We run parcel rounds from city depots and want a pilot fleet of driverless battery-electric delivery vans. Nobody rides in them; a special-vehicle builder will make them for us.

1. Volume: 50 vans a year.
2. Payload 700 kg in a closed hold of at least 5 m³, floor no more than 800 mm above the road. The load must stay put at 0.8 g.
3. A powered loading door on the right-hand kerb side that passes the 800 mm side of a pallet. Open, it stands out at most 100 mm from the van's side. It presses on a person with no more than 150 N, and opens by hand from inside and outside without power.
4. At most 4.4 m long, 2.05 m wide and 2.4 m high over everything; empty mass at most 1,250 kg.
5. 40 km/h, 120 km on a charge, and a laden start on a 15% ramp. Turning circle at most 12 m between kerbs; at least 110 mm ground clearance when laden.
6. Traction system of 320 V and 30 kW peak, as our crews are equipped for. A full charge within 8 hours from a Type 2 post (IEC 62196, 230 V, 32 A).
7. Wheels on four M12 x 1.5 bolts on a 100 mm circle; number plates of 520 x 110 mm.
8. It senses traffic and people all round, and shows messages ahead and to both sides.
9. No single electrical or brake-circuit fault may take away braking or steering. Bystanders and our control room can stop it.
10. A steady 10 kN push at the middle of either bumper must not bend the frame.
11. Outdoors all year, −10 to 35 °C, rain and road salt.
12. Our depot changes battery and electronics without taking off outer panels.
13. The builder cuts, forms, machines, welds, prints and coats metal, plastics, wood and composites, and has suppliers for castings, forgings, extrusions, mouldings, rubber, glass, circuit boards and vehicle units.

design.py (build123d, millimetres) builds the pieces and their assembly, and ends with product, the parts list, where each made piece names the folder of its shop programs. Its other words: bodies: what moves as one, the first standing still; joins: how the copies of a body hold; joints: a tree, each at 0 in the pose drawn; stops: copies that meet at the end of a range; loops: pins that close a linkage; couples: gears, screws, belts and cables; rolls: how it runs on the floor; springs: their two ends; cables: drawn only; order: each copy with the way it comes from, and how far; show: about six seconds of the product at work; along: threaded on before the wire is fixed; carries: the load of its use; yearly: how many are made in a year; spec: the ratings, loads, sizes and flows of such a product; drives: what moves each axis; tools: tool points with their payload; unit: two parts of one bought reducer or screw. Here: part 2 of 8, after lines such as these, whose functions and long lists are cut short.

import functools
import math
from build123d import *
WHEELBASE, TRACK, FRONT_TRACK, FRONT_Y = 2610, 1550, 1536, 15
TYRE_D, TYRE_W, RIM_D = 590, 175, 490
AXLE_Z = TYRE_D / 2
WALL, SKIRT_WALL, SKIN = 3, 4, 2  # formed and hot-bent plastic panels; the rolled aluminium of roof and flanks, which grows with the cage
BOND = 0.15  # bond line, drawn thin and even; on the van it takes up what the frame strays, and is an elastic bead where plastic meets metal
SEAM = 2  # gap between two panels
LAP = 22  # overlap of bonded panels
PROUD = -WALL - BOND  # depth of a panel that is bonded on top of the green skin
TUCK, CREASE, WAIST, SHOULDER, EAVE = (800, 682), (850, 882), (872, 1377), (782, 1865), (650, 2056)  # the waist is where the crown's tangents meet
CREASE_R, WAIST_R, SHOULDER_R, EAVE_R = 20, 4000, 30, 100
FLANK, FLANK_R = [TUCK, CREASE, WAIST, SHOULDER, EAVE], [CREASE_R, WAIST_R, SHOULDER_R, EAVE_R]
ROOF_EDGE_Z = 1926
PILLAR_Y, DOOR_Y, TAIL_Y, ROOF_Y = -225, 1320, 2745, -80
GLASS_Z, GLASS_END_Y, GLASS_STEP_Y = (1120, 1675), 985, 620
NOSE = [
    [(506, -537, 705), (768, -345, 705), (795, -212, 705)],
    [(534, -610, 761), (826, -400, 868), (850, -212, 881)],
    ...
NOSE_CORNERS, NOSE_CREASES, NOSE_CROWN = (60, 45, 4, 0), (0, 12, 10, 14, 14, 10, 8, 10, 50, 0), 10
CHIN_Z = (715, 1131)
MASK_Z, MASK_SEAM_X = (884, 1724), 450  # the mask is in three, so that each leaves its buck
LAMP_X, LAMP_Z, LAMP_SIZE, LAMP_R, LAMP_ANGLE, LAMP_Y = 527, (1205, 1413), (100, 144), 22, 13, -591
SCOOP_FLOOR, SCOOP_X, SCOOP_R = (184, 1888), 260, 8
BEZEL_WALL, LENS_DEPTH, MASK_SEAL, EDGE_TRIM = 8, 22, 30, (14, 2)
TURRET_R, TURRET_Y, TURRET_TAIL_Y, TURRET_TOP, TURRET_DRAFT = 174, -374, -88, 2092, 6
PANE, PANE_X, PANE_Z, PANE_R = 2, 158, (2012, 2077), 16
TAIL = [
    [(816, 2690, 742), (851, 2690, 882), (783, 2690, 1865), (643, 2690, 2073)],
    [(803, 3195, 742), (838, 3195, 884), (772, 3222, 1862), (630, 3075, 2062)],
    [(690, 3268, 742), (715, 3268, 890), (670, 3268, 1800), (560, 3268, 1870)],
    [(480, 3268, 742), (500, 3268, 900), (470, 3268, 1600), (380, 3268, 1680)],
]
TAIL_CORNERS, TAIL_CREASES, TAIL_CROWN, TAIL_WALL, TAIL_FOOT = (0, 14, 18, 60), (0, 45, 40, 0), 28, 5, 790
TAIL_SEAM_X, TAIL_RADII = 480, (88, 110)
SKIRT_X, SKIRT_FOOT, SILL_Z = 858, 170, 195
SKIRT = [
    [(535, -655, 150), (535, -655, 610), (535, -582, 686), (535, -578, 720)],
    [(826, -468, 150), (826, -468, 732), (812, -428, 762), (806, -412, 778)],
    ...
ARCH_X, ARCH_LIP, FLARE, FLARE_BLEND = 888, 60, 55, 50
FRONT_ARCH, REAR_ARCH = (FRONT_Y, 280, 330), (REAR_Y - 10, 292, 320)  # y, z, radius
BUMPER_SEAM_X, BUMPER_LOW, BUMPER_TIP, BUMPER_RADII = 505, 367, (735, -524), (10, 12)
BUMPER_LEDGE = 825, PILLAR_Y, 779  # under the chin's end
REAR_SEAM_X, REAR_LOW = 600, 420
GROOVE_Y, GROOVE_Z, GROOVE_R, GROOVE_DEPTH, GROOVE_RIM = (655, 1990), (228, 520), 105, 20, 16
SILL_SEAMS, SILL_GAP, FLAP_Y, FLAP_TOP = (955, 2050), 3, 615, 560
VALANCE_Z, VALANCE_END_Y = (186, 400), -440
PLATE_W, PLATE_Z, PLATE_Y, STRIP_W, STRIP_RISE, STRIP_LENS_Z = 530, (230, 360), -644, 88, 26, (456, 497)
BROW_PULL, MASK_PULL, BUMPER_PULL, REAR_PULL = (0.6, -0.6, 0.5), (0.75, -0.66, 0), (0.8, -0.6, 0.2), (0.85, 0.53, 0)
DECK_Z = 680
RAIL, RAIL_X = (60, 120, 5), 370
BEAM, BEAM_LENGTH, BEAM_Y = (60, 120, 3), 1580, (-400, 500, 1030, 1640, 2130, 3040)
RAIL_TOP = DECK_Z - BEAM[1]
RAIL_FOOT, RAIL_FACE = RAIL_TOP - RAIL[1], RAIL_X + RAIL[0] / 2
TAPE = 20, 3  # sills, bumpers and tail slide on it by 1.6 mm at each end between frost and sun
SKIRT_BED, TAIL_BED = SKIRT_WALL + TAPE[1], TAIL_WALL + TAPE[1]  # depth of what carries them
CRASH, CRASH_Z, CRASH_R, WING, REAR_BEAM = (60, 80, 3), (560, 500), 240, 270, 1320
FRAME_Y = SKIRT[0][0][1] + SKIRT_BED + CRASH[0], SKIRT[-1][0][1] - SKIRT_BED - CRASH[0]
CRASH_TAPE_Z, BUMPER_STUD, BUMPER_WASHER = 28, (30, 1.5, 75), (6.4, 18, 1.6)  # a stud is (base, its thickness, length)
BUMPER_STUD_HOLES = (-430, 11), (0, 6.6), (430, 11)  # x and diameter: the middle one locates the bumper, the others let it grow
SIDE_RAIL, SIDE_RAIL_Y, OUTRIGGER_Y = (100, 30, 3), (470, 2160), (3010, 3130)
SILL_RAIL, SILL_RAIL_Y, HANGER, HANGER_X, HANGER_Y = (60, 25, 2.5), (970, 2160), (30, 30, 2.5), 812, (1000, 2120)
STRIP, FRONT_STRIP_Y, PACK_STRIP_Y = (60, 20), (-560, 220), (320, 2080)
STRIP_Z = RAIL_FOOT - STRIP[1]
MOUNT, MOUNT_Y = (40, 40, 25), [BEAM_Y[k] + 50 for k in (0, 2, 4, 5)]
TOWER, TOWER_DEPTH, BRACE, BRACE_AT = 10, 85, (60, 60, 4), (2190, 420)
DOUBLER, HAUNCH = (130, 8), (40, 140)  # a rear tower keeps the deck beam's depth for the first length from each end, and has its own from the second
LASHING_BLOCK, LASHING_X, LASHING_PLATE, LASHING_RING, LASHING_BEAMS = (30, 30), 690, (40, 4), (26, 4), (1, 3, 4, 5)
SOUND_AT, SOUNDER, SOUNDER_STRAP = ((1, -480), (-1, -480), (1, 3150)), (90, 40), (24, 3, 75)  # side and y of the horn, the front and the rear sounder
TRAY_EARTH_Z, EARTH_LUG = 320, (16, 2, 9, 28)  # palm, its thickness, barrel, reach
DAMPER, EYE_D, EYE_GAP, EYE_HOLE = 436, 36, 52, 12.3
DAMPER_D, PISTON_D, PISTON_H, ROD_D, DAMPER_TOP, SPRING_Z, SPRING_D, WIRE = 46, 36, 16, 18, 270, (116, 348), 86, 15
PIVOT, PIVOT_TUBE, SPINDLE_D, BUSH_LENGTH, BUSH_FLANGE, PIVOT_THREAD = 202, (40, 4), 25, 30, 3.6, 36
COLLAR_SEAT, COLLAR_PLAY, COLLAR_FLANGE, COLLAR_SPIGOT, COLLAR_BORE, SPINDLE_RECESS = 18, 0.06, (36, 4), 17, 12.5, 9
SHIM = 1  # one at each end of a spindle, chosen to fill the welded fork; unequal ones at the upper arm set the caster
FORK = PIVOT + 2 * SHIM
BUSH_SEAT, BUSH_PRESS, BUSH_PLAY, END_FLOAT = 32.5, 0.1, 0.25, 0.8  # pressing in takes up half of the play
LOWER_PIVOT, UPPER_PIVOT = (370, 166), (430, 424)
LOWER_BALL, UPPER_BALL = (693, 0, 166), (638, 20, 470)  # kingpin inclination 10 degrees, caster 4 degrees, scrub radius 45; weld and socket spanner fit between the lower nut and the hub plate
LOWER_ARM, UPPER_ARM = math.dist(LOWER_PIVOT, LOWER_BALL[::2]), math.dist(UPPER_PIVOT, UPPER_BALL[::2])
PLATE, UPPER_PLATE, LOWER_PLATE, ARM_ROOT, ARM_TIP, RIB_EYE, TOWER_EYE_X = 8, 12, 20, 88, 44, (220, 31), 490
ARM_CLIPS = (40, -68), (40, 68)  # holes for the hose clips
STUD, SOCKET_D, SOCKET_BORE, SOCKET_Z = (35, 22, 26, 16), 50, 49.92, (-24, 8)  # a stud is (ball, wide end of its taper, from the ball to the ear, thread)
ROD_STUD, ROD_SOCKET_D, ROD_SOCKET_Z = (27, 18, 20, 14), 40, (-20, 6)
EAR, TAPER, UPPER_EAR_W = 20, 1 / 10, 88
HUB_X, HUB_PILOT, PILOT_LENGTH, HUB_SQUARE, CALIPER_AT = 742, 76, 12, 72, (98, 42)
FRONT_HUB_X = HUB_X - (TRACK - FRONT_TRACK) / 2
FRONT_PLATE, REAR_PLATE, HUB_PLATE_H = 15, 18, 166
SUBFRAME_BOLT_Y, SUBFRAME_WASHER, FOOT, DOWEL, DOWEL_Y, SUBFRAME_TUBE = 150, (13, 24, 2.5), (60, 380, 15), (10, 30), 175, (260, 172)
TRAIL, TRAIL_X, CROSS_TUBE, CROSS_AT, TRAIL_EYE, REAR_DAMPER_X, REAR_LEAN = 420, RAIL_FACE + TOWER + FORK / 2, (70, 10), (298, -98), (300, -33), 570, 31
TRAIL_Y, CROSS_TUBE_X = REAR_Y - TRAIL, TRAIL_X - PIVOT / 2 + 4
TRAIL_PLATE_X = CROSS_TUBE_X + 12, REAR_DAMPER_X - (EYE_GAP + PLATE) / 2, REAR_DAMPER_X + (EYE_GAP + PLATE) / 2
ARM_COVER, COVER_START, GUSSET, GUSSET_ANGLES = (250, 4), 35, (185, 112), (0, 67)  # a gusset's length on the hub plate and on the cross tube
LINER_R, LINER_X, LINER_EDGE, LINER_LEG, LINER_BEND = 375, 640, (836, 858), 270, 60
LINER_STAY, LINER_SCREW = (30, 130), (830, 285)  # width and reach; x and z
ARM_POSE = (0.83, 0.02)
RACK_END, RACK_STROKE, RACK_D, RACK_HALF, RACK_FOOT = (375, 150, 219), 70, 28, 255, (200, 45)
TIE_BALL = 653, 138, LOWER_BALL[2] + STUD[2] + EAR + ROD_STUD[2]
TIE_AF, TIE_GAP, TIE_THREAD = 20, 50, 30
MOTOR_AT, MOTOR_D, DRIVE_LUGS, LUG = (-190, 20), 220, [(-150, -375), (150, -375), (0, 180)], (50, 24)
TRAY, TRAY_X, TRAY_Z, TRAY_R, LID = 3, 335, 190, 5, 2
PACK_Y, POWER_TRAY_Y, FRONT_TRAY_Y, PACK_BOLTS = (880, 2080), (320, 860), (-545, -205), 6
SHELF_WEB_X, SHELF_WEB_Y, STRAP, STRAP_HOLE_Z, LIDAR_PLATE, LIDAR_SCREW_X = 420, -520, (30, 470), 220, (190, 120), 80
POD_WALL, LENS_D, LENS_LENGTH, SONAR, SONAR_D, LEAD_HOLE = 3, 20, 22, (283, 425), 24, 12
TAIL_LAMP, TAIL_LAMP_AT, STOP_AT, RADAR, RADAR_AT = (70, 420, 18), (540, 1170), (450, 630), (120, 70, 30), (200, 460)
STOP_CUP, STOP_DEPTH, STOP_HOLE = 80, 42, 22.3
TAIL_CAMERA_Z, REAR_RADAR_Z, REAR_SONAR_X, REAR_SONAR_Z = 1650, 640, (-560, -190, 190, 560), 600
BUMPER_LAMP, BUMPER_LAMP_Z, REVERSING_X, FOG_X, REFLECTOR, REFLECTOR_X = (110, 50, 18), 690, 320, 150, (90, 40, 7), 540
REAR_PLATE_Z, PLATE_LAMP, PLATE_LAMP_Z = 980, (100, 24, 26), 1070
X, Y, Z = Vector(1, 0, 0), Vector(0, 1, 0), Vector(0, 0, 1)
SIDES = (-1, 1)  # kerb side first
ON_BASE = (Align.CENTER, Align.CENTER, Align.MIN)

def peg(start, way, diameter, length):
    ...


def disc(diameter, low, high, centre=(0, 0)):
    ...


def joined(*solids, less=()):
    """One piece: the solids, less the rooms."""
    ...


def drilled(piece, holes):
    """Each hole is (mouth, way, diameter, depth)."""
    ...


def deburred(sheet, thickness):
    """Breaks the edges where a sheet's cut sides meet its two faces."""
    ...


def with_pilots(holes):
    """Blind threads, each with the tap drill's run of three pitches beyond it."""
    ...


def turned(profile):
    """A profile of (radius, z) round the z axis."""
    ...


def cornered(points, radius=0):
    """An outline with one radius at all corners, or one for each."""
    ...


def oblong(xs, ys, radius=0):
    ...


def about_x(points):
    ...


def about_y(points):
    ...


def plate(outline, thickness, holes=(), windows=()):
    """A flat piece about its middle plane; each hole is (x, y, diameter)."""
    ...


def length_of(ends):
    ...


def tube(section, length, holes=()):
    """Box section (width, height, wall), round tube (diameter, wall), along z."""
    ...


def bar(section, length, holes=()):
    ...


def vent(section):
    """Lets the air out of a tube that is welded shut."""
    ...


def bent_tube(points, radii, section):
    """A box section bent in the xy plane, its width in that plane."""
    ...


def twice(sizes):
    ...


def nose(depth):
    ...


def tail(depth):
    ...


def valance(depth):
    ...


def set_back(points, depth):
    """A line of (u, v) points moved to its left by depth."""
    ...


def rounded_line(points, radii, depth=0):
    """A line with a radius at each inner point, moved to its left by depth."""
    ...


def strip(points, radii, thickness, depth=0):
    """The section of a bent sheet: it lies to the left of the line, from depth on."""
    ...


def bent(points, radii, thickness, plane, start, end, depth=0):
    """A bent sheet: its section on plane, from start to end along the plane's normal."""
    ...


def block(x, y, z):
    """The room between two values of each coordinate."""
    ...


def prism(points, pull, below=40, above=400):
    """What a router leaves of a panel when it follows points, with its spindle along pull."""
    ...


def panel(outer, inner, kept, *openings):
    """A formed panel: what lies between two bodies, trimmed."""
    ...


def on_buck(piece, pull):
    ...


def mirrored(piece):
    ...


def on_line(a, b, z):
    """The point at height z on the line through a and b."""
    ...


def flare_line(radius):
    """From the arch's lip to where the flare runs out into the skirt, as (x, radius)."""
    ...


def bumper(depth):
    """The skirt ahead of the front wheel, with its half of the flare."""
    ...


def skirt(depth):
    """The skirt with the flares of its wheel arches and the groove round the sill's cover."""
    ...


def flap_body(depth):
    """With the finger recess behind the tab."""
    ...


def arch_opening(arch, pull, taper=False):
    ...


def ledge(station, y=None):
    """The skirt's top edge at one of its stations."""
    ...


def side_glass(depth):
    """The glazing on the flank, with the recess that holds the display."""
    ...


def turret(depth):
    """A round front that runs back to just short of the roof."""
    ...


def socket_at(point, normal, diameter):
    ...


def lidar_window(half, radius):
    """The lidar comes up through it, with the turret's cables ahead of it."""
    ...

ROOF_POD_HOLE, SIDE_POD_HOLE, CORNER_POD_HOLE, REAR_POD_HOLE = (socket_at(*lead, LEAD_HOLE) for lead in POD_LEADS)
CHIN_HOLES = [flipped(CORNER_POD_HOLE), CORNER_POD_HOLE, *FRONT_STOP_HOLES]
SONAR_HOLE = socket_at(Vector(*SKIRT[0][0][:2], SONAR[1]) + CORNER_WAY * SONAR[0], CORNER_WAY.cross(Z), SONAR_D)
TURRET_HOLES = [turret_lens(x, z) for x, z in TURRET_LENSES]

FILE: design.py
STRIP_HOLES = [socket_at((0, SKIRT[0][0][1] + PROUD, z), -Y, LENS_D) for z in STRIP_LENS_Z]
TAIL_HOLES = [socket_at((side * TAIL_LAMP_AT[0], TAIL[-1][0][1], TAIL_LAMP_AT[1]), Y, LEAD_HOLE) for side in SIDES]
STOP_HOLES = [socket_at((side * STOP_AT[0], SKIRT[-1][0][1], STOP_AT[1]), Y, STOP_CUP) for side in SIDES]
TAIL_CAMERA_HOLE = socket_at((0, TAIL[-1][0][1], TAIL_CAMERA_Z), Y, LENS_D)
PLATE_LAMP_HOLE = socket_at((0, TAIL[-1][0][1], PLATE_LAMP_Z), Y, LEAD_HOLE)
BUMPER_LAMP_HOLES = [socket_at((x, SKIRT[-1][0][1], BUMPER_LAMP_Z), Y, LEAD_HOLE) for x in (-REVERSING_X, REVERSING_X, FOG_X)]
REAR_SONAR_HOLES = [socket_at((x, SKIRT[-1][0][1], REAR_SONAR_Z), Y, SONAR_D) for x in REAR_SONAR_X]


# ================================================================ nose
def make_chin():
    return panel(nose(0), nose(WALL), block((-900, 900), (-700, PILLAR_Y - SEAM), CHIN_Z), *(peg(*hole) for hole in CHIN_HOLES))


@functools.cache
def brow():
    (front, corner, end), (top_front, top_corner, top_end) = NOSE[7], NOSE[8]
    top, edge = ROOF_EDGE_Z + LAP, PILLAR_Y - SEAM - 3
    crown = (0, -NOSE_CROWN, 0)
    notch = [(x, *on_line(front, top_front, z)[1:]) for x, z in ((SCOOP_X + 8, top), (SCOOP_X + 8, ROOF_EDGE_Z - 4), (SCOOP_FLOOR[0] + 7, SCOOP_FLOOR[1] - 7), (4, SCOOP_FLOOR[1] - 7))]
    outline = [
        *(Vector(p) + crown for p in notch),
        Vector(4, *front[1:]) + crown,
        Vector(4, NOSE[5][0][1], MASK_Z[1] - LAP) + crown,
        (*NOSE[5][0][:2], MASK_Z[1] - LAP),
        on_line(NOSE[5][1], NOSE[6][1], GLASS_Z[1] - LAP),
        (NOSE[5][2][0], edge, GLASS_Z[1] - LAP),
        (end[0], edge, end[2]),
        (on_line(end, top_end, top)[0], edge, top),
        on_line(corner, top_corner, top),
        on_line(front, top_front, top),
    ]
    return on_buck(panel(nose(0), nose(WALL), prism(outline, BROW_PULL)), BROW_PULL)


def make_brow_left():
    return brow()


def make_brow_right():
    return mirrored(brow())


def make_mask_centre():
    return panel(nose(PROUD), nose(-BOND), block((-MASK_SEAM_X, MASK_SEAM_X), (-700, -500), MASK_Z))


def lamp_plane(z):
    return Plane((LAMP_X, LAMP_Y, z), x_dir=(math.cos(math.radians(LAMP_ANGLE)), math.sin(math.radians(LAMP_ANGLE)), 0), z_dir=(math.sin(math.radians(LAMP_ANGLE)), -math.cos(math.radians(LAMP_ANGLE)), 0))


@functools.cache
def mask_corner():
    seam, edge = MASK_SEAM_X + 5, PILLAR_Y - SEAM - 3
    outline = [
        (seam, NOSE[2][0][1] - 4, MASK_Z[0]),
        (NOSE[2][0][0], NOSE[2][0][1] - 2, MASK_Z[0]),
        (NOSE[2][1][0] - 4, NOSE[2][1][1], GLASS_Z[0]),
        (NOSE[2][2][0] + 3, edge, GLASS_Z[0]),
        *((row[2][0] + 3, edge, row[2][2]) for row in NOSE[2:6]),
        (NOSE[6][2][0] + 5, edge, GLASS_Z[1]),
        (NOSE[6][1][0], NOSE[6][1][1], GLASS_Z[1]),
        (NOSE[6][0][0], NOSE[6][0][1] - 2, MASK_Z[1]),
        (seam, NOSE[6][0][1] - 4, MASK_Z[1]),
        *((seam, row[0][1] - 4, row[0][2]) for row in NOSE[5:1:-1]),
    ]
    way, windows = Vector(MASK_PULL).normalized(), []
    for z in LAMP_Z:
        with BuildSketch(lamp_plane(z)) as window:
            with Locations((8, 0)):
                RectangleRounded(LAMP_SIZE[0] + 18, LAMP_SIZE[1] + 2, LAMP_R + 1)
        windows.append(Solid.extrude(window.sketch.face().translate(way * -60), way * 80))
    return on_buck(panel(nose(PROUD), nose(-BOND), prism(outline, MASK_PULL), *windows, peg(*SIDE_POD_HOLE)), MASK_PULL)


def make_mask_corner_left():
    return mask_corner()


def make_mask_corner_right():
    return mirrored(mask_corner())


def make_mask_seal_left():
    """Backs the mask's seam, from the chin to the brow."""
    return panel(nose(0), nose(WALL), block((MASK_SEAM_X - MASK_SEAL / 2, MASK_SEAM_X + MASK_SEAL / 2), (-700, -500), (CHIN_Z[1], MASK_Z[1] - LAP - 4)))


def make_mask_seal_right():
    return mirrored(make_mask_seal_left())


def mask_trim(front, side, way):
    """A rim along the mask's edge, from pillar to pillar; front and side are where that edge turns, as (x, z)."""
    edge = about_y([(-900, side[1]), (-side[0], side[1]), (-front[0], front[1])])
    with BuildPart() as band:
        with BuildSketch(Plane.XZ.offset(2 * SEAM + 3 - PILLAR_Y)):
            add(strip(edge[::way], [60] * 4, EDGE_TRIM[0], 1))
        extrude(amount=500, dir=-Y)
    return panel(nose(PROUD - BOND - EDGE_TRIM[1]), nose(PROUD - BOND), band.part)


def make_lower_mask_trim():
    return mask_trim((NOSE[2][0][0], MASK_Z[0]), (NOSE[2][1][0], GLASS_Z[0]), 1)


def make_upper_mask_trim():
    return mask_trim((NOSE[6][0][0], MASK_Z[1]), (NOSE[6][1][0], GLASS_Z[1]), -1)


@functools.cache
def lamp_bezel(z):
    """Stands on the mask round a lamp's lens, and closes the window."""
    with BuildPart() as rim:
        with BuildSketch(lamp_plane(z)):
            RectangleRounded(*(size + 2 * BEZEL_WALL for size in LAMP_SIZE), LAMP_R + BEZEL_WALL)
        extrude(amount=-2 * LENS_DEPTH)
        chamfer(rim.faces().sort_by(Axis(lamp_plane(z).location))[-1].edges(), 3)
        with BuildSketch(lamp_plane(z)):
            RectangleRounded(*(size + 2 * BOND for size in LAMP_SIZE), LAMP_R + BOND)
        extrude(amount=-2 * LENS_DEPTH, mode=Mode.SUBTRACT)
        add(nose(PROUD - BOND), mode=Mode.SUBTRACT)
    return rim.part


def make_lower_bezel_left():
    return lamp_bezel(LAMP_Z[0])


def make_lower_bezel_right():
    return mirrored(lamp_bezel(LAMP_Z[0]))


def make_upper_bezel_left():
    return lamp_bezel(LAMP_Z[1])


def make_upper_bezel_right():
    return mirrored(lamp_bezel(LAMP_Z[1]))


def roof_cap():
    return panel(nose(PROUD), nose(-BOND), block((SCOOP_X + WALL + BOND, 900), (-700, ROOF_Y - SEAM), (ROOF_EDGE_Z, 2200)), peg(*ROOF_POD_HOLE))


def make_roof_cap_left():
    return roof_cap()


def make_roof_cap_right():
    return mirrored(roof_cap())


def make_turret():
    return panel(turret(0), turret(WALL), block((-300, 300), (-700, 0), (SCOOP_FLOOR[1] + BOND, 2200)), *(peg(*hole) for hole in TURRET_HOLES))


def make_turret_pane():
    """A wear pane ahead of the lidar, which is changed when grit has dulled it."""
    low, top = PANE_Z
    with BuildPart() as kept:
        with BuildSketch(Plane.XZ.offset(-TURRET_Y)):
            with BuildLine():
                ThreePointArc((-PANE_X, top), (0, low), (PANE_X, top))
                Line((PANE_X, top), (-PANE_X, top))
            make_face()
            fillet(vertices(), PANE_R)
        extrude(amount=TURRET_R, dir=-Y)
    return panel(turret(-BOND - PANE), turret(-BOND), kept.part)


# ================================================================ flanks, roof and tail
def flank_line(top=ROOF_EDGE_Z - SEAM / 2):
    return [*FLANK[:4], on_line(SHOULDER, EAVE, top)]


def flank(y0, y1, *openings):
    """A panel of the box's section between two seams, with its lower edge on the skirt's ledge."""
    edge = [(y, z + 4) for _, y, z in (BUMPER_LEDGE, *map(ledge, range(2, 8)))]
    way = Vector(CREASE[1] - TUCK[1], 0, TUCK[0] - CREASE[0]).normalized()
    under = [(on_line(TUCK, CREASE, z)[0], y, z) for y, z in [*edge, (3000, 600), (PILLAR_Y, 600)]]
    sheet = bent(flank_line(), FLANK_R[:3], SKIN, Plane.XZ, -y1, -y0)
    skirt_room = Solid.extrude(Face(Wire.make_polygon([Vector(p) - way * 20 for p in under])), way * 40)
    with BuildPart() as skin:
        add(sheet)
        add([skirt_room, *openings], mode=Mode.SUBTRACT)
    return skin.part


def flank_front():
    return deburred(flank(SEAM / 2, DOOR_Y - SEAM, block((700, 900), (-10, GLASS_STEP_Y + LAP), (GLASS_Z[0] + LAP, GLASS_Z[1] - LAP))), SKIN)


def make_front_panel_left():
    return flank_front()


def make_front_panel_right():
    return mirrored(flank_front())


def make_rear_panel_left():
    return deburred(flank(DOOR_Y + SEAM, TAIL_Y - SEAM), SKIN)


def make_door_skin():
    return mirrored(make_rear_panel_left())


def pillar_foot():
    return deburred(flank(PILLAR_Y + SEAM / 2, -SEAM / 2, block((700, 900), (-300, 10), (GLASS_Z[0] + LAP, 2000))), SKIN)


def make_pillar_foot_left():
    return pillar_foot()


def make_pillar_foot_right():
    return mirrored(pillar_foot())


def make_pillar_head():
    return deburred(flank(PILLAR_Y + SEAM / 2, -SEAM / 2, block((700, 900), (-300, 10), (600, GLASS_Z[1] - LAP))), SKIN)


def roof_line():
    edge = on_line(SHOULDER, EAVE, ROOF_EDGE_Z + SEAM / 2)
    return [edge, EAVE, (-EAVE[0], EAVE[1]), (-edge[0], edge[1])]


def make_roof():
    return deburred(bent(roof_line(), [EAVE_R] * 2, SKIN, Plane.XZ, SEAM - TAIL_Y, -ROOF_Y), SKIN)


# the three seams over the hold and the bay are drawn with their sealant; the others are caulked too
def make_flank_seam():
    return flank(DOOR_Y - SEAM, DOOR_Y + SEAM)


def make_roof_seam():
    return bent(roof_line(), [EAVE_R] * 2, 11, Plane.XZ, -ROOF_Y, SEAM - ROOF_Y, PROUD)


def make_tail_seam():
    """On the tail rib's edge, from the door's head over the roof and down the left flank."""
    outline = [slice_of(tail(0), Plane.XZ.offset(-TAIL_Y - SEAM)), strip(flank_line(), FLANK_R[:3], 2 * TAIL_WALL)]
    return plate(outline, 2 * SEAM, windows=[tail_rib_outline(), oblong((-1000, 1000), (0, TAIL_FOOT + 20)), oblong((-1000, 0), (0, ROOF_EDGE_Z + SEAM))])


def scoop_line():
    half = [(SCOOP_FLOOR[0], SCOOP_FLOOR[1]), (SCOOP_X, ROOF_EDGE_Z), (SCOOP_X, EAVE[1] - PROUD)]
    return [*half[::-1], *((-x, z) for x, z in half)]


def make_scoop():
    """Its front edge follows the brow, square to the sheet; a round lip closes the turret from below."""
    floor, ramp, top = (Vector(x, on_line(NOSE[7][0], NOSE[8][0], z)[1] - NOSE_CROWN - 4, z) for x, z in (SCOOP_FLOOR, (SCOOP_X, ROOF_EDGE_Z), (SCOOP_X, 2100)))
    square = (ramp - floor).cross(Y).normalized()
    ahead = [Solid.extrude(Face(Wire.make_polygon([a - way, b - way, b - way - Y * 500, a - way - Y * 500])), way * 2) for a, b, way in ((floor, ramp, square * 300), (ramp, top, X * 10))]
    sheet = bent(scoop_line(), [SCOOP_R] * 4, WALL, Plane.XZ, -ROOF_Y + SEAM + WALL, -floor.Y)
    beside = block((SCOOP_X - 2, 300), (-700, ramp.Y), (ROOF_EDGE_Z - 4, 2100))
    trimmed = joined(sheet, less=[*ahead, beside, *(room.mirror(Plane.YZ) for room in (*ahead, beside))])
    return joined(trimmed, disc(2 * TURRET_R, SCOOP_FLOOR[1] - WALL, SCOOP_FLOOR[1], (0, TURRET_Y)), less=[lidar_window(LIDAR_PLATE[0] / 2, 20)])


def make_scoop_back():
    return plate(cornered(set_back(scoop_line(), WALL)), WALL)


def tail_corner():
    return panel(tail(0), tail(TAIL_WALL), block((TAIL_SEAM_X + BOND, 900), (TAIL_Y + SEAM, 3400), (TAIL_FOOT, 2200)), peg(*TAIL_HOLES[1]))


def make_tail_corner_left():
    return tail_corner()


def make_tail_corner_right():
    return mirrored(tail_corner())


def tail_line():
    front, back, edge = (row[3][1:] for row in TAIL[:3])
    return [(edge[0], TAIL_FOOT), edge, back, on_line(front[::-1], back[::-1], TAIL_Y + SEAM)[::-1]]


def make_tail_middle():
    return drilled(bent(tail_line(), TAIL_RADII, TAIL_WALL, Plane.YZ, -TAIL_SEAM_X, TAIL_SEAM_X), [TAIL_CAMERA_HOLE, PLATE_LAMP_HOLE])


def glass_room(front, inset=0):
    """The side glazing's outline, from front to its round end."""
    low, high = GLASS_Z[0] + inset, GLASS_Z[1] - inset
    end = GLASS_END_Y - length_of(GLASS_Z) / 2
    with BuildPart() as kept:
        with BuildSketch(Plane.YZ.offset(700)):
            with BuildLine():
                Polyline((end, high), (front, high), (front, low), (end, low))
                ThreePointArc((end, low), (GLASS_END_Y - inset, (low + high) / 2), (end, high))
            make_face()
        extrude(amount=200, dir=(1, 0, 0))
    return kept.part


def glazing():
    return panel(side_glass(PROUD), side_glass(-BOND), glass_room(SEAM / 2))


def make_glazing_left():
    return glazing()


def make_glazing_right():
    return mirrored(glazing())


def make_glazing_trim_left():
    """The mask's rim, carried on over the pillar and round the glazing."""
    width, thickness = EDGE_TRIM
    sheet = bent(FLANK[1:4], [WAIST_R], thickness, Plane.XZ, -DOOR_Y, -PILLAR_Y, PROUD - BOND - thickness)
    return joined(sheet & glass_room(PILLAR_Y + SEAM, 1), less=[glass_room(PILLAR_Y, 1 + width)])


def make_glazing_trim_right():
    return mirrored(make_glazing_trim_left())


def make_pillar_glass():
    return panel(side_glass(PROUD), side_glass(-BOND), block((700, 900), (PILLAR_Y + SEAM / 2, -SEAM / 2), GLASS_Z))


# ================================================================ skirt
@functools.cache
def bumper_corner():
    (_, crease, step, top), seam = SKIRT[0], BUMPER_SEAM_X + 7
    arch_top = FRONT_ARCH[1] + FRONT_ARCH[2]
    outline = [
        (seam, crease[1], BUMPER_LOW),
        (crease[0], crease[1], BUMPER_LOW),
        (*BUMPER_TIP, SKIRT_FOOT + 10),
        (SKIRT[1][0][0] - 15, SKIRT[1][0][1] + 35, SKIRT_FOOT),
        (ARCH_X - 20, -FRONT_ARCH[2] + 60, SKIRT_FOOT + 10),
        (ARCH_X, -2 * SEAM, SKIRT_FOOT + 5),
        *((x, -2 * SEAM, z) for x, z in flare_line(arch_top)),
        (SKIRT_X, -2 * SEAM, SKIRT[2][1][2]),
        ledge(2, -2 * SEAM),
        BUMPER_LEDGE,
        ledge(1),
        top,
        *((seam, y, z) for _, y, z in (top, step, crease)),
    ]
    return on_buck(panel(bumper(0), bumper(SKIRT_WALL), prism(outline, BUMPER_PULL), arch_opening(FRONT_ARCH, BUMPER_PULL, taper=True), peg(*SONAR_HOLE)), BUMPER_PULL)


def make_bumper_corner_left():
    return bumper_corner()


def make_bumper_corner_right():
    return mirrored(bumper_corner())


def sill_front(*openings):
    end = SILL_SEAMS[0] - SILL_GAP / 2
    outline = [(ARCH_X, SEAM / 2, SILL_Z), (ARCH_X, end, SILL_Z), ledge(4, end), ledge(4), ledge(3), ledge(2, SEAM / 2)]
    return panel(skirt(0), skirt(SKIRT_WALL), prism(outline, (1, 0, 0)), arch_opening(FRONT_ARCH, (1, 0, 0)), *openings)


def flap_outline(grow):
    with BuildPart() as room:
        with BuildSketch(Plane.YZ.offset(800)):
            with Locations((FLAP_Y - grow, FLAP_TOP + grow)):
                Rectangle(600, 600, align=(Align.MIN, Align.MAX))
            fillet(vertices().group_by(Axis.Y)[-1].sort_by(Axis.X)[0], GROOVE_R + 30 + grow)
        extrude(amount=100)
    return room.part


def make_sill_front_left():
    return sill_front()


def make_sill_front_right():
    return mirrored(sill_front(flap_outline(SEAM)))


def make_charge_flap():
    kept = flap_outline(0) & block((800, 900), (0, SILL_SEAMS[0] - SEAM), (SILL_Z, 800))
    return mirrored(panel(flap_body(0), flap_body(SKIRT_WALL), kept))


def sill_middle():  # the sill is in three lengths, to suit the router's table
    return panel(skirt(0), skirt(SKIRT_WALL), block((780, 900), (SILL_SEAMS[0] + SILL_GAP / 2, SILL_SEAMS[1] - SILL_GAP / 2), (SILL_Z, ledge(4)[2])))


def make_sill_middle_left():
    return sill_middle()


def make_sill_middle_right():
    return mirrored(sill_middle())


def sill_rear():
    start = SILL_SEAMS[1] + SILL_GAP / 2
    outline = [(ARCH_X, start, SILL_Z), (ARCH_X, REAR_ARCH[0], SILL_Z), ledge(6, REAR_ARCH[0]), ledge(6), ledge(5), ledge(5, start)]
    return panel(skirt(0), skirt(SKIRT_WALL), prism(outline, (1, 0, 0)), arch_opening(REAR_ARCH, (1, 0, 0)))


def make_sill_rear_left():
    return sill_rear()


def make_sill_rear_right():
    return mirrored(sill_rear())


@functools.cache
def rear_corner():
    (_, crease, step, top), seam, y = SKIRT[-1], REAR_SEAM_X + 8, REAR_ARCH[0] + 4
    arch_top = REAR_ARCH[1] + REAR_ARCH[2]
    outline = [
        (seam, crease[1], REAR_LOW),
        (*SKIRT[10][0][:2], REAR_LOW),
        (*SKIRT[9][0][:2], REAR_LOW),
        (ARCH_X, y + REAR_ARCH[2] - 30, SILL_Z + 25),
        (ARCH_X, y, SILL_Z + 25),
        *((x, y, z) for x, z in flare_line(arch_top)),
        (SKIRT_X, y, SKIRT[6][1][2]),
        ledge(6, y),
        *(ledge(k) for k in range(7, 11)),
        *((seam, y, z) for _, y, z in (top, step, crease)),
    ]
    return on_buck(panel(skirt(0), skirt(SKIRT_WALL), prism(outline, REAR_PULL), arch_opening(REAR_ARCH, REAR_PULL), peg(*REAR_POD_HOLE)), REAR_PULL)


def make_rear_corner_left():
    return rear_corner()


def make_rear_corner_right():
    return mirrored(rear_corner())


def make_valance():
    return panel(valance(0), valance(SKIRT_WALL), block((-900, 900), (-700, VALANCE_END_Y), VALANCE_Z))


def bumper_line():
    return [(y, z) for _, y, z in (*SKIRT[0][:0:-1], (0, SKIRT[0][0][1], BUMPER_LOW))]


def make_bumper_middle():
    return drilled(bent(bumper_line(), BUMPER_RADII, SKIRT_WALL, Plane.YZ, -BUMPER_SEAM_X, BUMPER_SEAM_X), STRIP_HOLES)


def make_bumper_strip():
    return drilled(bent(bumper_line(), BUMPER_RADII, WALL, Plane.YZ, -STRIP_W / 2, STRIP_W / 2, PROUD), STRIP_HOLES)


def make_strip_head():
    """A hollow cap that raises the strip on the bumper's slope."""
    edge, step, crease, foot = bumper_line()
    slope = [(y, z + STRIP_RISE) for y, z in (on_line(crease, step, edge[1]), crease)]
    strip_face = rounded_line(bumper_line(), BUMPER_RADII, PROUD - BOND)
    behind = Wire.make_polygon([strip_face[-1] @ 1, (0, foot[1]), (0, 2 * edge[1]), (edge[0], 2 * edge[1]), strip_face[0] @ 0], close=False)
    with BuildPart() as head:
        for depth, mode in ((0, Mode.ADD), (POD_WALL, Mode.SUBTRACT)):
            line = set_back([*slope, (crease[0], crease[1] + 6 - depth)], PROUD + depth)
            with BuildSketch(Plane.YZ):
                add(cornered([*line, (line[0][0], line[-1][1])], [0, 2 * POD_WALL - depth, 0, 0]))
            extrude(amount=STRIP_W / 2 - depth, both=True, mode=mode)
        with BuildSketch(Plane.YZ):
            add(Face(Wire([*strip_face, *behind.edges()])))
        extrude(amount=STRIP_W, both=True, mode=Mode.SUBTRACT)
    return head.part


def rear_line():
    return [(y, z) for _, y, z in ((0, SKIRT[-1][0][1], REAR_LOW), *SKIRT[-1][1::2])]


def make_rear_bumper():
    return drilled(bent(rear_line(), BUMPER_RADII[:1], SKIRT_WALL, Plane.YZ, -REAR_SEAM_X, REAR_SEAM_X), STOP_HOLES + REAR_SONAR_HOLES + BUMPER_LAMP_HOLES)


# ================================================================ ladder frame
def make_rail():
    return tube(RAIL, length_of(FRAME_Y), vent(RAIL))


def make_deck_beam():
    return tube(BEAM, BEAM_LENGTH)


def front_beam_line():
    """Follows the inside of the bumper."""
    corner, side = Vector(SKIRT[0][0][:2]), Vector(SKIRT[1][0][:2])
    tip = corner + (side - corner).normalized() * WING
    return set_back([(-tip.X, tip.Y), (-corner.X, corner.Y), (corner.X, corner.Y), (tip.X, tip.Y)], SKIRT_BED + CRASH[0] / 2)


FRONT_BEAM_HOLES = [((x, FRAME_Y[0] + (end - 1) * CRASH[0] / 2, 0), Y * -end, d, CRASH[2] + 1) for x, d in BUMPER_STUD_HOLES for end in SIDES]
REAR_BEAM_HOLES = [((end * CRASH[0] / 2, 0, REAR_BEAM / 2 + x), X * -end, d, CRASH[2] + 1) for x, d in BUMPER_STUD_HOLES for end in SIDES]


def make_front_beam():
    return drilled(bent_tube(front_beam_line(), [CRASH_R] * 2, CRASH), FRONT_BEAM_HOLES)


def make_front_tape():
    return bent(front_beam_line(), [CRASH_R] * 2, TAPE[1], Plane.XY, -TAPE[0] / 2, TAPE[0] / 2, -CRASH[0] / 2 - TAPE[1])


def make_bumper_stud():
    """Its base is bonded inside a bumper; its nut is run down only until the washer bears."""
    base, thickness, length = BUMPER_STUD
    return joined(disc(base, 0, thickness), disc(6, thickness, length))


def make_rear_beam():
    return tube(CRASH, REAR_BEAM, REAR_BEAM_HOLES)


def make_side_rail():
    return tube(SIDE_RAIL, length_of(SIDE_RAIL_Y))


def make_outrigger():
    return tube(SIDE_RAIL, length_of(OUTRIGGER_Y))


def make_sill_rail():
    return deburred(tube(SILL_RAIL, length_of(SILL_RAIL_Y)), SILL_RAIL[2])


def make_tape(ends):
    return bar(TAPE[::-1], length_of(ends))


HANGER_Z = SILL_Z + 1 + SILL_RAIL[1], RAIL_TOP - SIDE_RAIL[1]


def make_sill_hanger():
    return tube(HANGER, length_of(HANGER_Z), vent(HANGER))


def tray_bolts(ends, count):
    return [ends[0] + 40 + k * (length_of(ends) - 80) / (count - 1) for k in range(count)]


def strip_threads(ends, threads):
    return [((0, -STRIP[1] / 2, y - ends[0]), Y, d, STRIP[1]) for d, ys in threads.items() for y in ys]


FRONT_STRIP_THREADS = strip_threads(FRONT_STRIP_Y, {10: tray_bolts(FRONT_TRAY_Y, 2), 12: [FRONT_Y + end * SUBFRAME_BOLT_Y for end in SIDES]})
PACK_STRIP_THREADS = strip_threads(PACK_STRIP_Y, {10: tray_bolts(POWER_TRAY_Y, 2) + tray_bolts(PACK_Y, PACK_BOLTS)})
STRIP_DOWEL_HOLE = [((0, -STRIP[1] / 2, FRONT_Y + DOWEL_Y - FRONT_STRIP_Y[0]), Y, DOWEL[0] + 0.2, STRIP[1])]
MOUNT_THREAD = [((0, 0, MOUNT[2]), -Z, 10, MOUNT[2])]


def make_front_strip():
    return bar(STRIP, length_of(FRONT_STRIP_Y), FRONT_STRIP_THREADS + STRIP_DOWEL_HOLE)


def make_pack_strip():
    return bar(STRIP, length_of(PACK_STRIP_Y), PACK_STRIP_THREADS)

def make_body_mount():
    return bar(MOUNT[:2], MOUNT[2], MOUNT_THREAD)


LASHING_THREAD = [((0, 0, BEAM[1]), -Z, 10, 25)]


def make_lashing_block():
    """As deep as the deck beam, so that it pulls on both flanges."""
    return bar(LASHING_BLOCK, BEAM[1], with_pilots(LASHING_THREAD))


def make_lashing_eye():
    (half, thickness), (radius, wire) = (LASHING_PLATE[0] / 2, LASHING_PLATE[1]), LASHING_RING
    hinge = half + wire
    with BuildPart() as eye:
        add(Pos(0, 0, thickness / 2) * plate(oblong((-half, hinge), (-half, half), 4), thickness, [(0, 0, 10.5)]))
        add(peg((hinge, -12, 2 * wire + 1), Y, 4 * wire, 24))
        with Locations((hinge + radius, 0, 2 * wire + 1)):
            Torus(radius, wire)
    return eye.part


def make_sounder():
    """A horn or loudspeaker on its strap."""
    (diameter, depth), (width, thickness, reach) = SOUNDER, SOUNDER_STRAP
    strap = Pos(0, 0, thickness / 2) * plate(oblong((-width / 2, reach), (-width / 2, width / 2), 5), thickness, [(0, 0, 10.5)])
    body = turned([(0, 0), (diameter / 4, 0), (diameter / 2, depth / 2), (diameter / 2, depth), (diameter / 2 - 5, depth), (8, depth - 12), (0, depth - 12)])
    return joined(strap, Pos(reach, 0, thickness) * body)


def make_earth_lug():
    palm, thickness, barrel, reach = EARTH_LUG
    blade = Pos(0, 0, thickness / 2) * plate(oblong((-palm / 2, reach - 12), (-palm / 2, palm / 2), 5), thickness, [(0, 0, 10.5)])
    return joined(blade, peg((reach - 15, 0, barrel / 2 + 0.1), X, barrel, 15))


def polar(origin, length, angle):
    return origin[0] + length * math.cos(math.radians(angle)), origin[1] + length * math.sin(math.radians(angle))


def bearing_of(a, b):
    return math.degrees(math.atan2(b[1] - a[1], b[0] - a[0]))


LOWER_SLOPE, UPPER_SLOPE = bearing_of(LOWER_PIVOT, LOWER_BALL[::2]), bearing_of(UPPER_PIVOT, UPPER_BALL[::2])
FRONT_FOOT, *FRONT_FEET = (polar(LOWER_PIVOT, math.hypot(*RIB_EYE), LOWER_SLOPE + lift + bearing_of((0, 0), RIB_EYE)) for lift in (0, *ARM_POSE))
FRONT_HEAD = TOWER_EYE_X, FRONT_FOOT[1] + math.sqrt(DAMPER ** 2 - (FRONT_FOOT[0] - TOWER_EYE_X) ** 2)
REAR_FOOT = TRAIL_Y + TRAIL_EYE[0], AXLE_Z + TRAIL_EYE[1]
REAR_HEAD = polar(REAR_FOOT, DAMPER, 90 - REAR_LEAN)
SQUEEZE = [DAMPER - math.dist(foot, FRONT_HEAD) for foot in FRONT_FEET] + [0, 0]
ARM_BRACKET_HOLE = [((TRAIL_Y, AXLE_Z, TOWER / 2), -Z, COLLAR_SEAT, TOWER)]
TOWER_Y = BEAM_Y[4] + BEAM[0] / 2 + DOUBLER[1], BEAM_Y[5] - BEAM[0] / 2 - DOUBLER[1]


def make_front_tower():
    tip, under = TOWER_EYE_X + 35, FRONT_HEAD[1] - 28
    outline = about_y([(RAIL_FACE, RAIL_TOP), (RAIL_FACE + 40, under), (tip, under), (tip, DECK_Z)])
    windows = [oblong((x - 80, x + 80), (RAIL_TOP + 35, DECK_Z - 35), 20) for x in (-200, 0, 200)]
    return plate(cornered(outline, twice((10, 20, 20, 0))[4:] + (10, 20, 20, 0)), TOWER, [(side * FRONT_HEAD[0], FRONT_HEAD[1], EYE_HOLE) for side in SIDES], windows)


def make_rear_tower():
    """Shallow over the spring, and as deep as the deck beams where it meets them."""
    (front, back), (flat, taper), under = TOWER_Y, HAUNCH, DECK_Z - TOWER_DEPTH
    outline = [(front, RAIL_TOP), (front + flat, RAIL_TOP), (front + taper, under), (back - taper, under), (back - flat, RAIL_TOP), (back, RAIL_TOP), (back, DECK_Z), (front, DECK_Z)]
    return plate(cornered(outline, [0, 40, 80, 80, 40, 0, 0, 0]), TOWER, [(*REAR_HEAD, EYE_HOLE)])


def make_tower_doubler():
    """Welded along both flanges of a deck beam, so that the towers don't bear on its thin wall."""
    return plate(oblong((-DOUBLER[0] / 2, DOUBLER[0] / 2), (RAIL_TOP, DECK_Z), 12), DOUBLER[1])


def make_arm_bracket():
    """Lies under the deck beam and up its front wall, which leaves the towers' welds free."""
    front, back = BEAM_Y[4] - BEAM[0] / 2, BEAM_Y[4] + BEAM[0] / 2
    outline = [(TRAIL_Y - 34, AXLE_Z - 32), (TRAIL_Y + 34, AXLE_Z - 32), (TRAIL_Y + 45, RAIL_TOP - 95), (back, RAIL_TOP), (front, RAIL_TOP), (front, DECK_Z), (front - 40, DECK_Z), (front - 90, RAIL_TOP - 30)]
    return drilled(deburred(plate(cornered(outline, [25, 25, 40, 0, 0, 0, 10, 60]), TOWER), TOWER), ARM_BRACKET_HOLE)


def make_bracket_brace():
    return tube(BRACE, FORK, vent(BRACE))


DRIVE_TUBE = 2 * RAIL_X - RAIL[0]
DRIVE_TUBE_HOLES = [((0, up * BRACE[1] / 2, DRIVE_TUBE / 2 + x), Y * -up, d, BRACE[2] + 1) for x, _ in DRIVE_LUGS for up, d in ((-1, 13), (1, 26))]  # the socket spanner passes the upper wall


def make_drive_tube():
    return tube(BRACE, DRIVE_TUBE, DRIVE_TUBE_HOLES)


LINER_HOLE = (LINER_SCREW[0], LINER_R, LINER_SCREW[1] - AXLE_Z), -Y, 5.5, WALL
STAY_HOLE = [((0, LINER_R, LINER_SCREW[1] - AXLE_Z), Y, 3.8, WALL)]


def liner_line():
    top, corner = DECK_Z - AXLE_Z, LINER_R * math.tan(math.radians(22.5))
    return about_y([(LINER_R, LINER_LEG - AXLE_Z), (LINER_R, top - LINER_R + corner), (corner, top)])


def arch_liner():
    """Its outer edge runs in with the bumper."""
    beyond = plate(cornered([(LINER_EDGE[0], -LINER_R - 1), (900, -LINER_R - 1), (900, LINER_R + 1), (LINER_EDGE[1], LINER_R + 1)]), 2 * TYRE_D)
    return joined(bent(liner_line(), [LINER_BEND] * 4, WALL, Plane.YZ, LINER_X, 880), less=[beyond, peg(*LINER_HOLE)])


def make_arch_liner_left():
    return arch_liner()


def make_arch_liner_right():
    return mirrored(arch_liner())


def stay_line():
    top = RAIL_TOP - SIDE_RAIL[1] - AXLE_Z
    return [(LINER_R + LINER_STAY[1], top), (LINER_R, top), (LINER_R, LINER_LEG - AXLE_Z)]


def make_liner_stay():
    """Holds the liner's rear leg against the spray."""
    return drilled(bent(stay_line(), [TRAY_R + WALL], WALL, Plane.YZ, -LINER_STAY[0] / 2, LINER_STAY[0] / 2), STAY_HOLE)


# ================================================================ suspension
SUBFRAME_Y, SUBFRAME_TOP = FORK / 2 + PLATE, STRIP_Z - FOOT[2]
PIVOT_HOLES = [((side * x, z, PLATE / 2), -Z, COLLAR_SEAT, PLATE) for side in SIDES for x, z in (LOWER_PIVOT, UPPER_PIVOT)]
FOOT_HOLES = [((0, end * SUBFRAME_BOLT_Y, FOOT[2] / 2), -Z, 13, FOOT[2]) for end in SIDES]
FOOT_DOWEL_HOLE = [((0, DOWEL_Y, FOOT[2] / 2), -Z, DOWEL[0] - 0.02, FOOT[2])]
RACK_HOLES = [(side * RACK_FOOT[0], RACK_END[2] + up * RACK_FOOT[1]) for side in SIDES for up in SIDES]
PIVOT_LENGTH = PIVOT - 2 * BUSH_FLANGE - END_FLOAT
BUSH_SEATS = [((0, 0, 0), Z, BUSH_SEAT, BUSH_LENGTH + 2), ((0, 0, PIVOT_LENGTH), -Z, BUSH_SEAT, BUSH_LENGTH + 2)]
SPINDLE_THREADS = [((0, 0, 0), Z, 12, PIVOT_THREAD), ((0, 0, PIVOT), -Z, 12, PIVOT_THREAD)]
SPINDLE_RECESSES = [(mouth, way, COLLAR_SEAT, SPINDLE_RECESS) for mouth, way, *_ in SPINDLE_THREADS]


def make_subframe_plate():
    (low_x, low_z), (high_x, high_z) = LOWER_PIVOT, UPPER_PIVOT
    half = [(low_x + 28, low_z - 24), (low_x + 28, high_z - 110), (high_x + 26, high_z - 30), (high_x + 26, high_z + 24), (RAIL_FACE + 3, high_z + 24), (RAIL_FACE + 3, SUBFRAME_TOP)]
    radii = [22, 40, 20, 20, 15, 0]
    windows = [oblong((-160, 160), (low_z + 30, SUBFRAME_TOP - 55), 40), *(oblong(sorted((side * 245, side * 325)), (low_z + 60, SUBFRAME_TOP - 55), 30) for side in SIDES)]
    return drilled(deburred(plate(cornered(about_y(half), radii + radii[::-1]), PLATE, [(x, z, 11) for x, z in RACK_HOLES], windows), PLATE), PIVOT_HOLES)


def make_subframe_web():
    """Closes the subframe to a box, and takes the braking force from the lower pivot up into the foot."""
    low = LOWER_PIVOT[1] + PIVOT_TUBE[0] / 2 + 12
    return plate(oblong((-FORK / 2, FORK / 2), (low, SUBFRAME_TOP)), PLATE, [(0, (low + SUBFRAME_TOP) / 2, 90)])


def make_subframe_foot():
    """Lies over both cross plates and the web."""
    blank = plate(oblong((-FOOT[0] / 2, FOOT[0] / 2), (-FOOT[1] / 2, FOOT[1] / 2), 8), FOOT[2])
    return drilled(deburred(blank, FOOT[2]), FOOT_HOLES + FOOT_DOWEL_HOLE)


def make_dowel():
    with BuildPart() as pin:
        Cylinder(DOWEL[0] / 2, DOWEL[1], align=ON_BASE)
        chamfer(pin.edges().filter_by(GeomType.CIRCLE), 0.5)
    return pin.part


def make_subframe_tube():
    return tube(PIVOT_TUBE, FORK)


def make_pivot_tube():
    return tube(PIVOT_TUBE, PIVOT_LENGTH, BUSH_SEATS)


def bush_profile():
    bore, seat, flange = (SPINDLE_D + BUSH_PLAY) / 2, (BUSH_SEAT + BUSH_PRESS) / 2, PIVOT_TUBE[0] / 2
    return [(bore, -BUSH_FLANGE), (flange, -BUSH_FLANGE), (flange, 0), (seat, 0), (seat, BUSH_LENGTH - 1), (seat - 1, BUSH_LENGTH), (bore, BUSH_LENGTH)]


def make_pivot_bush():
    return turned(bush_profile())


def make_pivot_spindle():
    with BuildPart() as spindle:
        Cylinder(SPINDLE_D / 2, PIVOT, align=ON_BASE)
        chamfer(spindle.edges().filter_by(GeomType.CIRCLE), 0.5)
    return drilled(spindle.part, with_pilots(SPINDLE_THREADS) + SPINDLE_RECESSES)


def make_pivot_collar():
    """Its spigot passes through cheek and shim into the spindle and takes the shear; its flange spreads the bolt's clamp."""
    bore, spigot, (flange, thickness) = COLLAR_BORE / 2, (COLLAR_SEAT - COLLAR_PLAY) / 2, COLLAR_FLANGE
    return turned([(bore, thickness), (flange / 2, thickness), (flange / 2, 0), (spigot, 0), (spigot, 1 - COLLAR_SPIGOT), (spigot - 1, -COLLAR_SPIGOT), (bore, -COLLAR_SPIGOT)])


def wishbone(length, offset, thickness, waist, window):
    """Its root is welded along the pivot tube; the ball joint is pressed into the bored tip."""
    (root, wide), tip = ((PIVOT_TUBE[0] / 2, ARM_ROOT), waist), length + ARM_TIP - 4
    outline = [(root[0], -root[1]), (wide[0], -wide[1]), *((tip, offset + side * (ARM_TIP - 8)) for side in SIDES), wide, root]
    blank = deburred(plate(cornered(outline, [0, 80, 34, 34, 80, 0]), thickness, windows=[window]), thickness)
    holes = [(length, offset, SOCKET_BORE), *((x, y, 9) for x, y in ARM_CLIPS)]
    return drilled(blank, [(Vector(x, y, thickness / 2), -Z, diameter, thickness) for x, y, diameter in holes])


def make_lower_wishbone():
    """Thick enough to carry the wheel's load alone from the ball to the ribs."""
    return wishbone(LOWER_ARM, LOWER_BALL[1], LOWER_PLATE, (LOWER_ARM - 70, 50), oblong((50, RIB_EYE[0] - 40), (-16, 16), 15))


def make_upper_wishbone():
    """Turned over for the other side; the spring passes through its window."""
    return wishbone(UPPER_ARM, UPPER_BALL[1], UPPER_PLATE, (UPPER_ARM - 60, ARM_ROOT - 4), oblong((42, UPPER_ARM - 55), (-54, 54), 46))


def make_wishbone_rib():
    (x, z), base = RIB_EYE, LOWER_PLATE / 2
    outline = [(45, base), (x + 50, base), (x + 50, base + 6), (x + 34, base + 10), (x + 16, z + 22), (x - 30, z + 22), (45, base + 12)]
    return plate(cornered(outline, [0, 0, 3, 10, 20, 60, 5]), PLATE, [(x, z, EYE_HOLE)])


def ball_socket(thickness):  # ball joints are drawn without their boots
    with BuildPart() as socket:
        add(disc(SOCKET_D, *SOCKET_Z))
        chamfer(socket.edges().group_by(Axis.Z)[-1], 1)
        add(disc(SOCKET_D + 6, -thickness / 2 - 3, -thickness / 2))
        Sphere(STUD[0] / 2 + 0.05, mode=Mode.SUBTRACT)
    return socket.part


def make_ball_socket():
    return ball_socket(UPPER_PLATE)


def make_lower_ball_socket():
    return ball_socket(LOWER_PLATE)


def stud_thread(sizes):
    """From just inside the ear to the stud's end."""
    _, _, seat, thread = sizes
    return seat + EAR - 2, seat + EAR + thread + 6


def ball_stud(sizes):
    """Its nut draws the 1:10 taper tight in the ear."""
    (ball, wide, seat, thread), (start, end) = sizes, stud_thread(sizes)
    neck, cone = (wide - 2) / 2, [((wide - TAPER * (z - seat)) / 2, z) for z in (seat - 2, start)]
    with BuildPart() as stud:
        Sphere(ball / 2)
        add(turned([(0, 0), (neck, 0), (neck, ball / 2 - 2), *cone, (thread / 2, start), (thread / 2, end), (0, end)]))
    return stud.part


def make_ball_stud():
    return ball_stud(STUD)


def make_rod_end_stud():
    return ball_stud(ROD_STUD)


SHANK_END = TIE_GAP + TIE_THREAD - 5
HUB_HOLES = [(u * HUB_SQUARE / 2, v * HUB_SQUARE / 2) for u in SIDES for v in SIDES]
CALIPER_HOLES = [(CALIPER_AT[0], v * CALIPER_AT[1]) for v in SIDES]
EAR_Z = LOWER_BALL[2] + STUD[2] + EAR / 2, UPPER_BALL[2] - STUD[2] - EAR / 2
STEER_ARM = TIE_BALL[0] - LOWER_BALL[0], TIE_BALL[1] - LOWER_BALL[1]
ARM_TAPERS, EAR_TAPERS = [((0, 0), -1, STUD[1]), (STEER_ARM, 1, ROD_STUD[1])], [((0, 0), 1, STUD[1])]  # centre, the face with the wide end, its diameter


def hub_plate_holes(thickness):
    return [((u, v, thickness / 2), -Z, d, thickness) for spots, d in ((HUB_HOLES, 13), (CALIPER_HOLES, 11)) for u, v in spots]


def hub_plate(thickness, back, radii, *holes):
    """The caliper's piston passes through the notch at +x."""
    x, y = CALIPER_AT
    notch = about_x([(x + 16, y + 18), (x + 16, 25), (x - 20, 25)])
    blank = plate(cornered([*notch, (64, HUB_PLATE_H / 2), *back], [12, 3, 20, 20, 3, 12, 0, *radii]), thickness, [(0, 0, HUB_PILOT + 0.4), *holes])
    return drilled(blank, hub_plate_holes(thickness))


def make_front_hub_plate():
    low, top = EAR_Z[0] + EAR / 2 - AXLE_Z, EAR_Z[1] - EAR / 2 - AXLE_Z
    return hub_plate(FRONT_PLATE, [*((end * UPPER_EAR_W / 2 - UPPER_BALL[1], top) for end in (1, -1)), (-64, low), (64, low)], [0] * 4)


def make_rear_hub_plate():
    """Its outer face is milled after welding, square to the arm's pivot, which sets toe and camber."""
    y, z = CROSS_AT[0] - TRAIL, CROSS_AT[1]
    return hub_plate(REAR_PLATE, [(-70, HUB_PLATE_H / 2), (y - 52, z + 5), (y - 22, z - 52), (y + GUSSET[0] + 18, z - 16)], [20, 42, 42, 12], (y, z, CROSS_TUBE[0] + 0.4))


def make_hub_gusset():
    """Two of them, one on each side of the half shaft, brace the hub plate on the cross tube."""
    (length, depth), root = GUSSET, CROSS_TUBE[0] / 2
    return plate(cornered([(root, 0), (length, 0), (length, 14), (root + 14, depth), (root, depth)], [0, 0, 5, 5, 0]), PLATE)


def knuckle_ear(outline, radii, tapers):
    """About its ball joint; the hub plate is welded on along its outer edge."""
    seats = [Pos(*centre) * turned([(0, -EAR / 2 * face), ((wide - TAPER * EAR) / 2, -EAR / 2 * face), (wide / 2, EAR / 2 * face), (0, EAR / 2 * face)]) for centre, face, wide in tapers]
    return joined(plate(cornered(outline, radii), EAR), less=seats)


def make_upper_ear():
    edge = FRONT_HUB_X - UPPER_BALL[0] + 6
    return knuckle_ear(about_x([(-25, 24), (edge - 30, UPPER_EAR_W / 2), (edge, UPPER_EAR_W / 2)]), [22, 10, 3, 3, 10, 22], EAR_TAPERS)


def make_steering_arm_left():
    (x, y), edge = STEER_ARM, FRONT_HUB_X - LOWER_BALL[0] + 6
    return knuckle_ear([(edge, -64), (edge, 64), (x + 16, y + 26), (x - 30, y + 14), (-20, y - 62), (-26, -20), (edge - 30, -64)], [3, 3, 20, 16, 40, 22, 5], ARM_TAPERS)


def make_steering_arm_right():
    return mirrored(make_steering_arm_left())


def trailing_outline():
    (y, z), (eye_y, eye_z) = CROSS_AT, TRAIL_EYE
    return [(-40, -22), (y + 36, z - 61), (y + 48, z + 8), (eye_y + 18, eye_z + 24), (-26, 36)]


def make_trailing_plate():
    holes = [(0, 0, PIVOT_TUBE[0] + 0.4), (*CROSS_AT, CROSS_TUBE[0] + 0.4), (*TRAIL_EYE, EYE_HOLE)]
    return deburred(plate(cornered(trailing_outline(), [26, 40, 40, 20, 26]), PLATE, holes), PLATE)


def make_arm_cover():
    """One above and one below close the trailing plates to a box."""
    return plate(oblong((COVER_START, COVER_START + ARM_COVER[0]), (0, TRAIL_PLATE_X[2] - TRAIL_PLATE_X[0]), 3), ARM_COVER[1])


def make_cross_tube():
    return tube(CROSS_TUBE, HUB_X - CROSS_TUBE_X)


def make_tube_plug():
    bore = CROSS_TUBE[0] - 2 * CROSS_TUBE[1]
    return joined(disc(CROSS_TUBE[0], 0, 3), disc(bore + 0.08, -15, 0), less=[disc(bore - 5, -15, 0)])


def damper_eye(z):
    """The eye, and the sleeve of its rubber bush."""
    return [peg((0, -length / 2, z), Y, d, length) for d, length in ((EYE_D, EYE_GAP - 6), (20, EYE_GAP - 2 * SHIM))]


def make_damper_tube():
    gland = DAMPER_TOP - 12
    rooms = [peg((0, -EYE_GAP, 0), Y, EYE_HOLE, 2 * EYE_GAP), disc(PISTON_D + 0.1, 40, gland), disc(ROD_D + 0.1, gland, DAMPER_TOP)]
    return joined(*damper_eye(0), disc(24, 10, 30), disc(DAMPER_D, 28, DAMPER_TOP), disc(SPRING_D, SPRING_Z[0] - 8, SPRING_Z[0]), less=rooms)
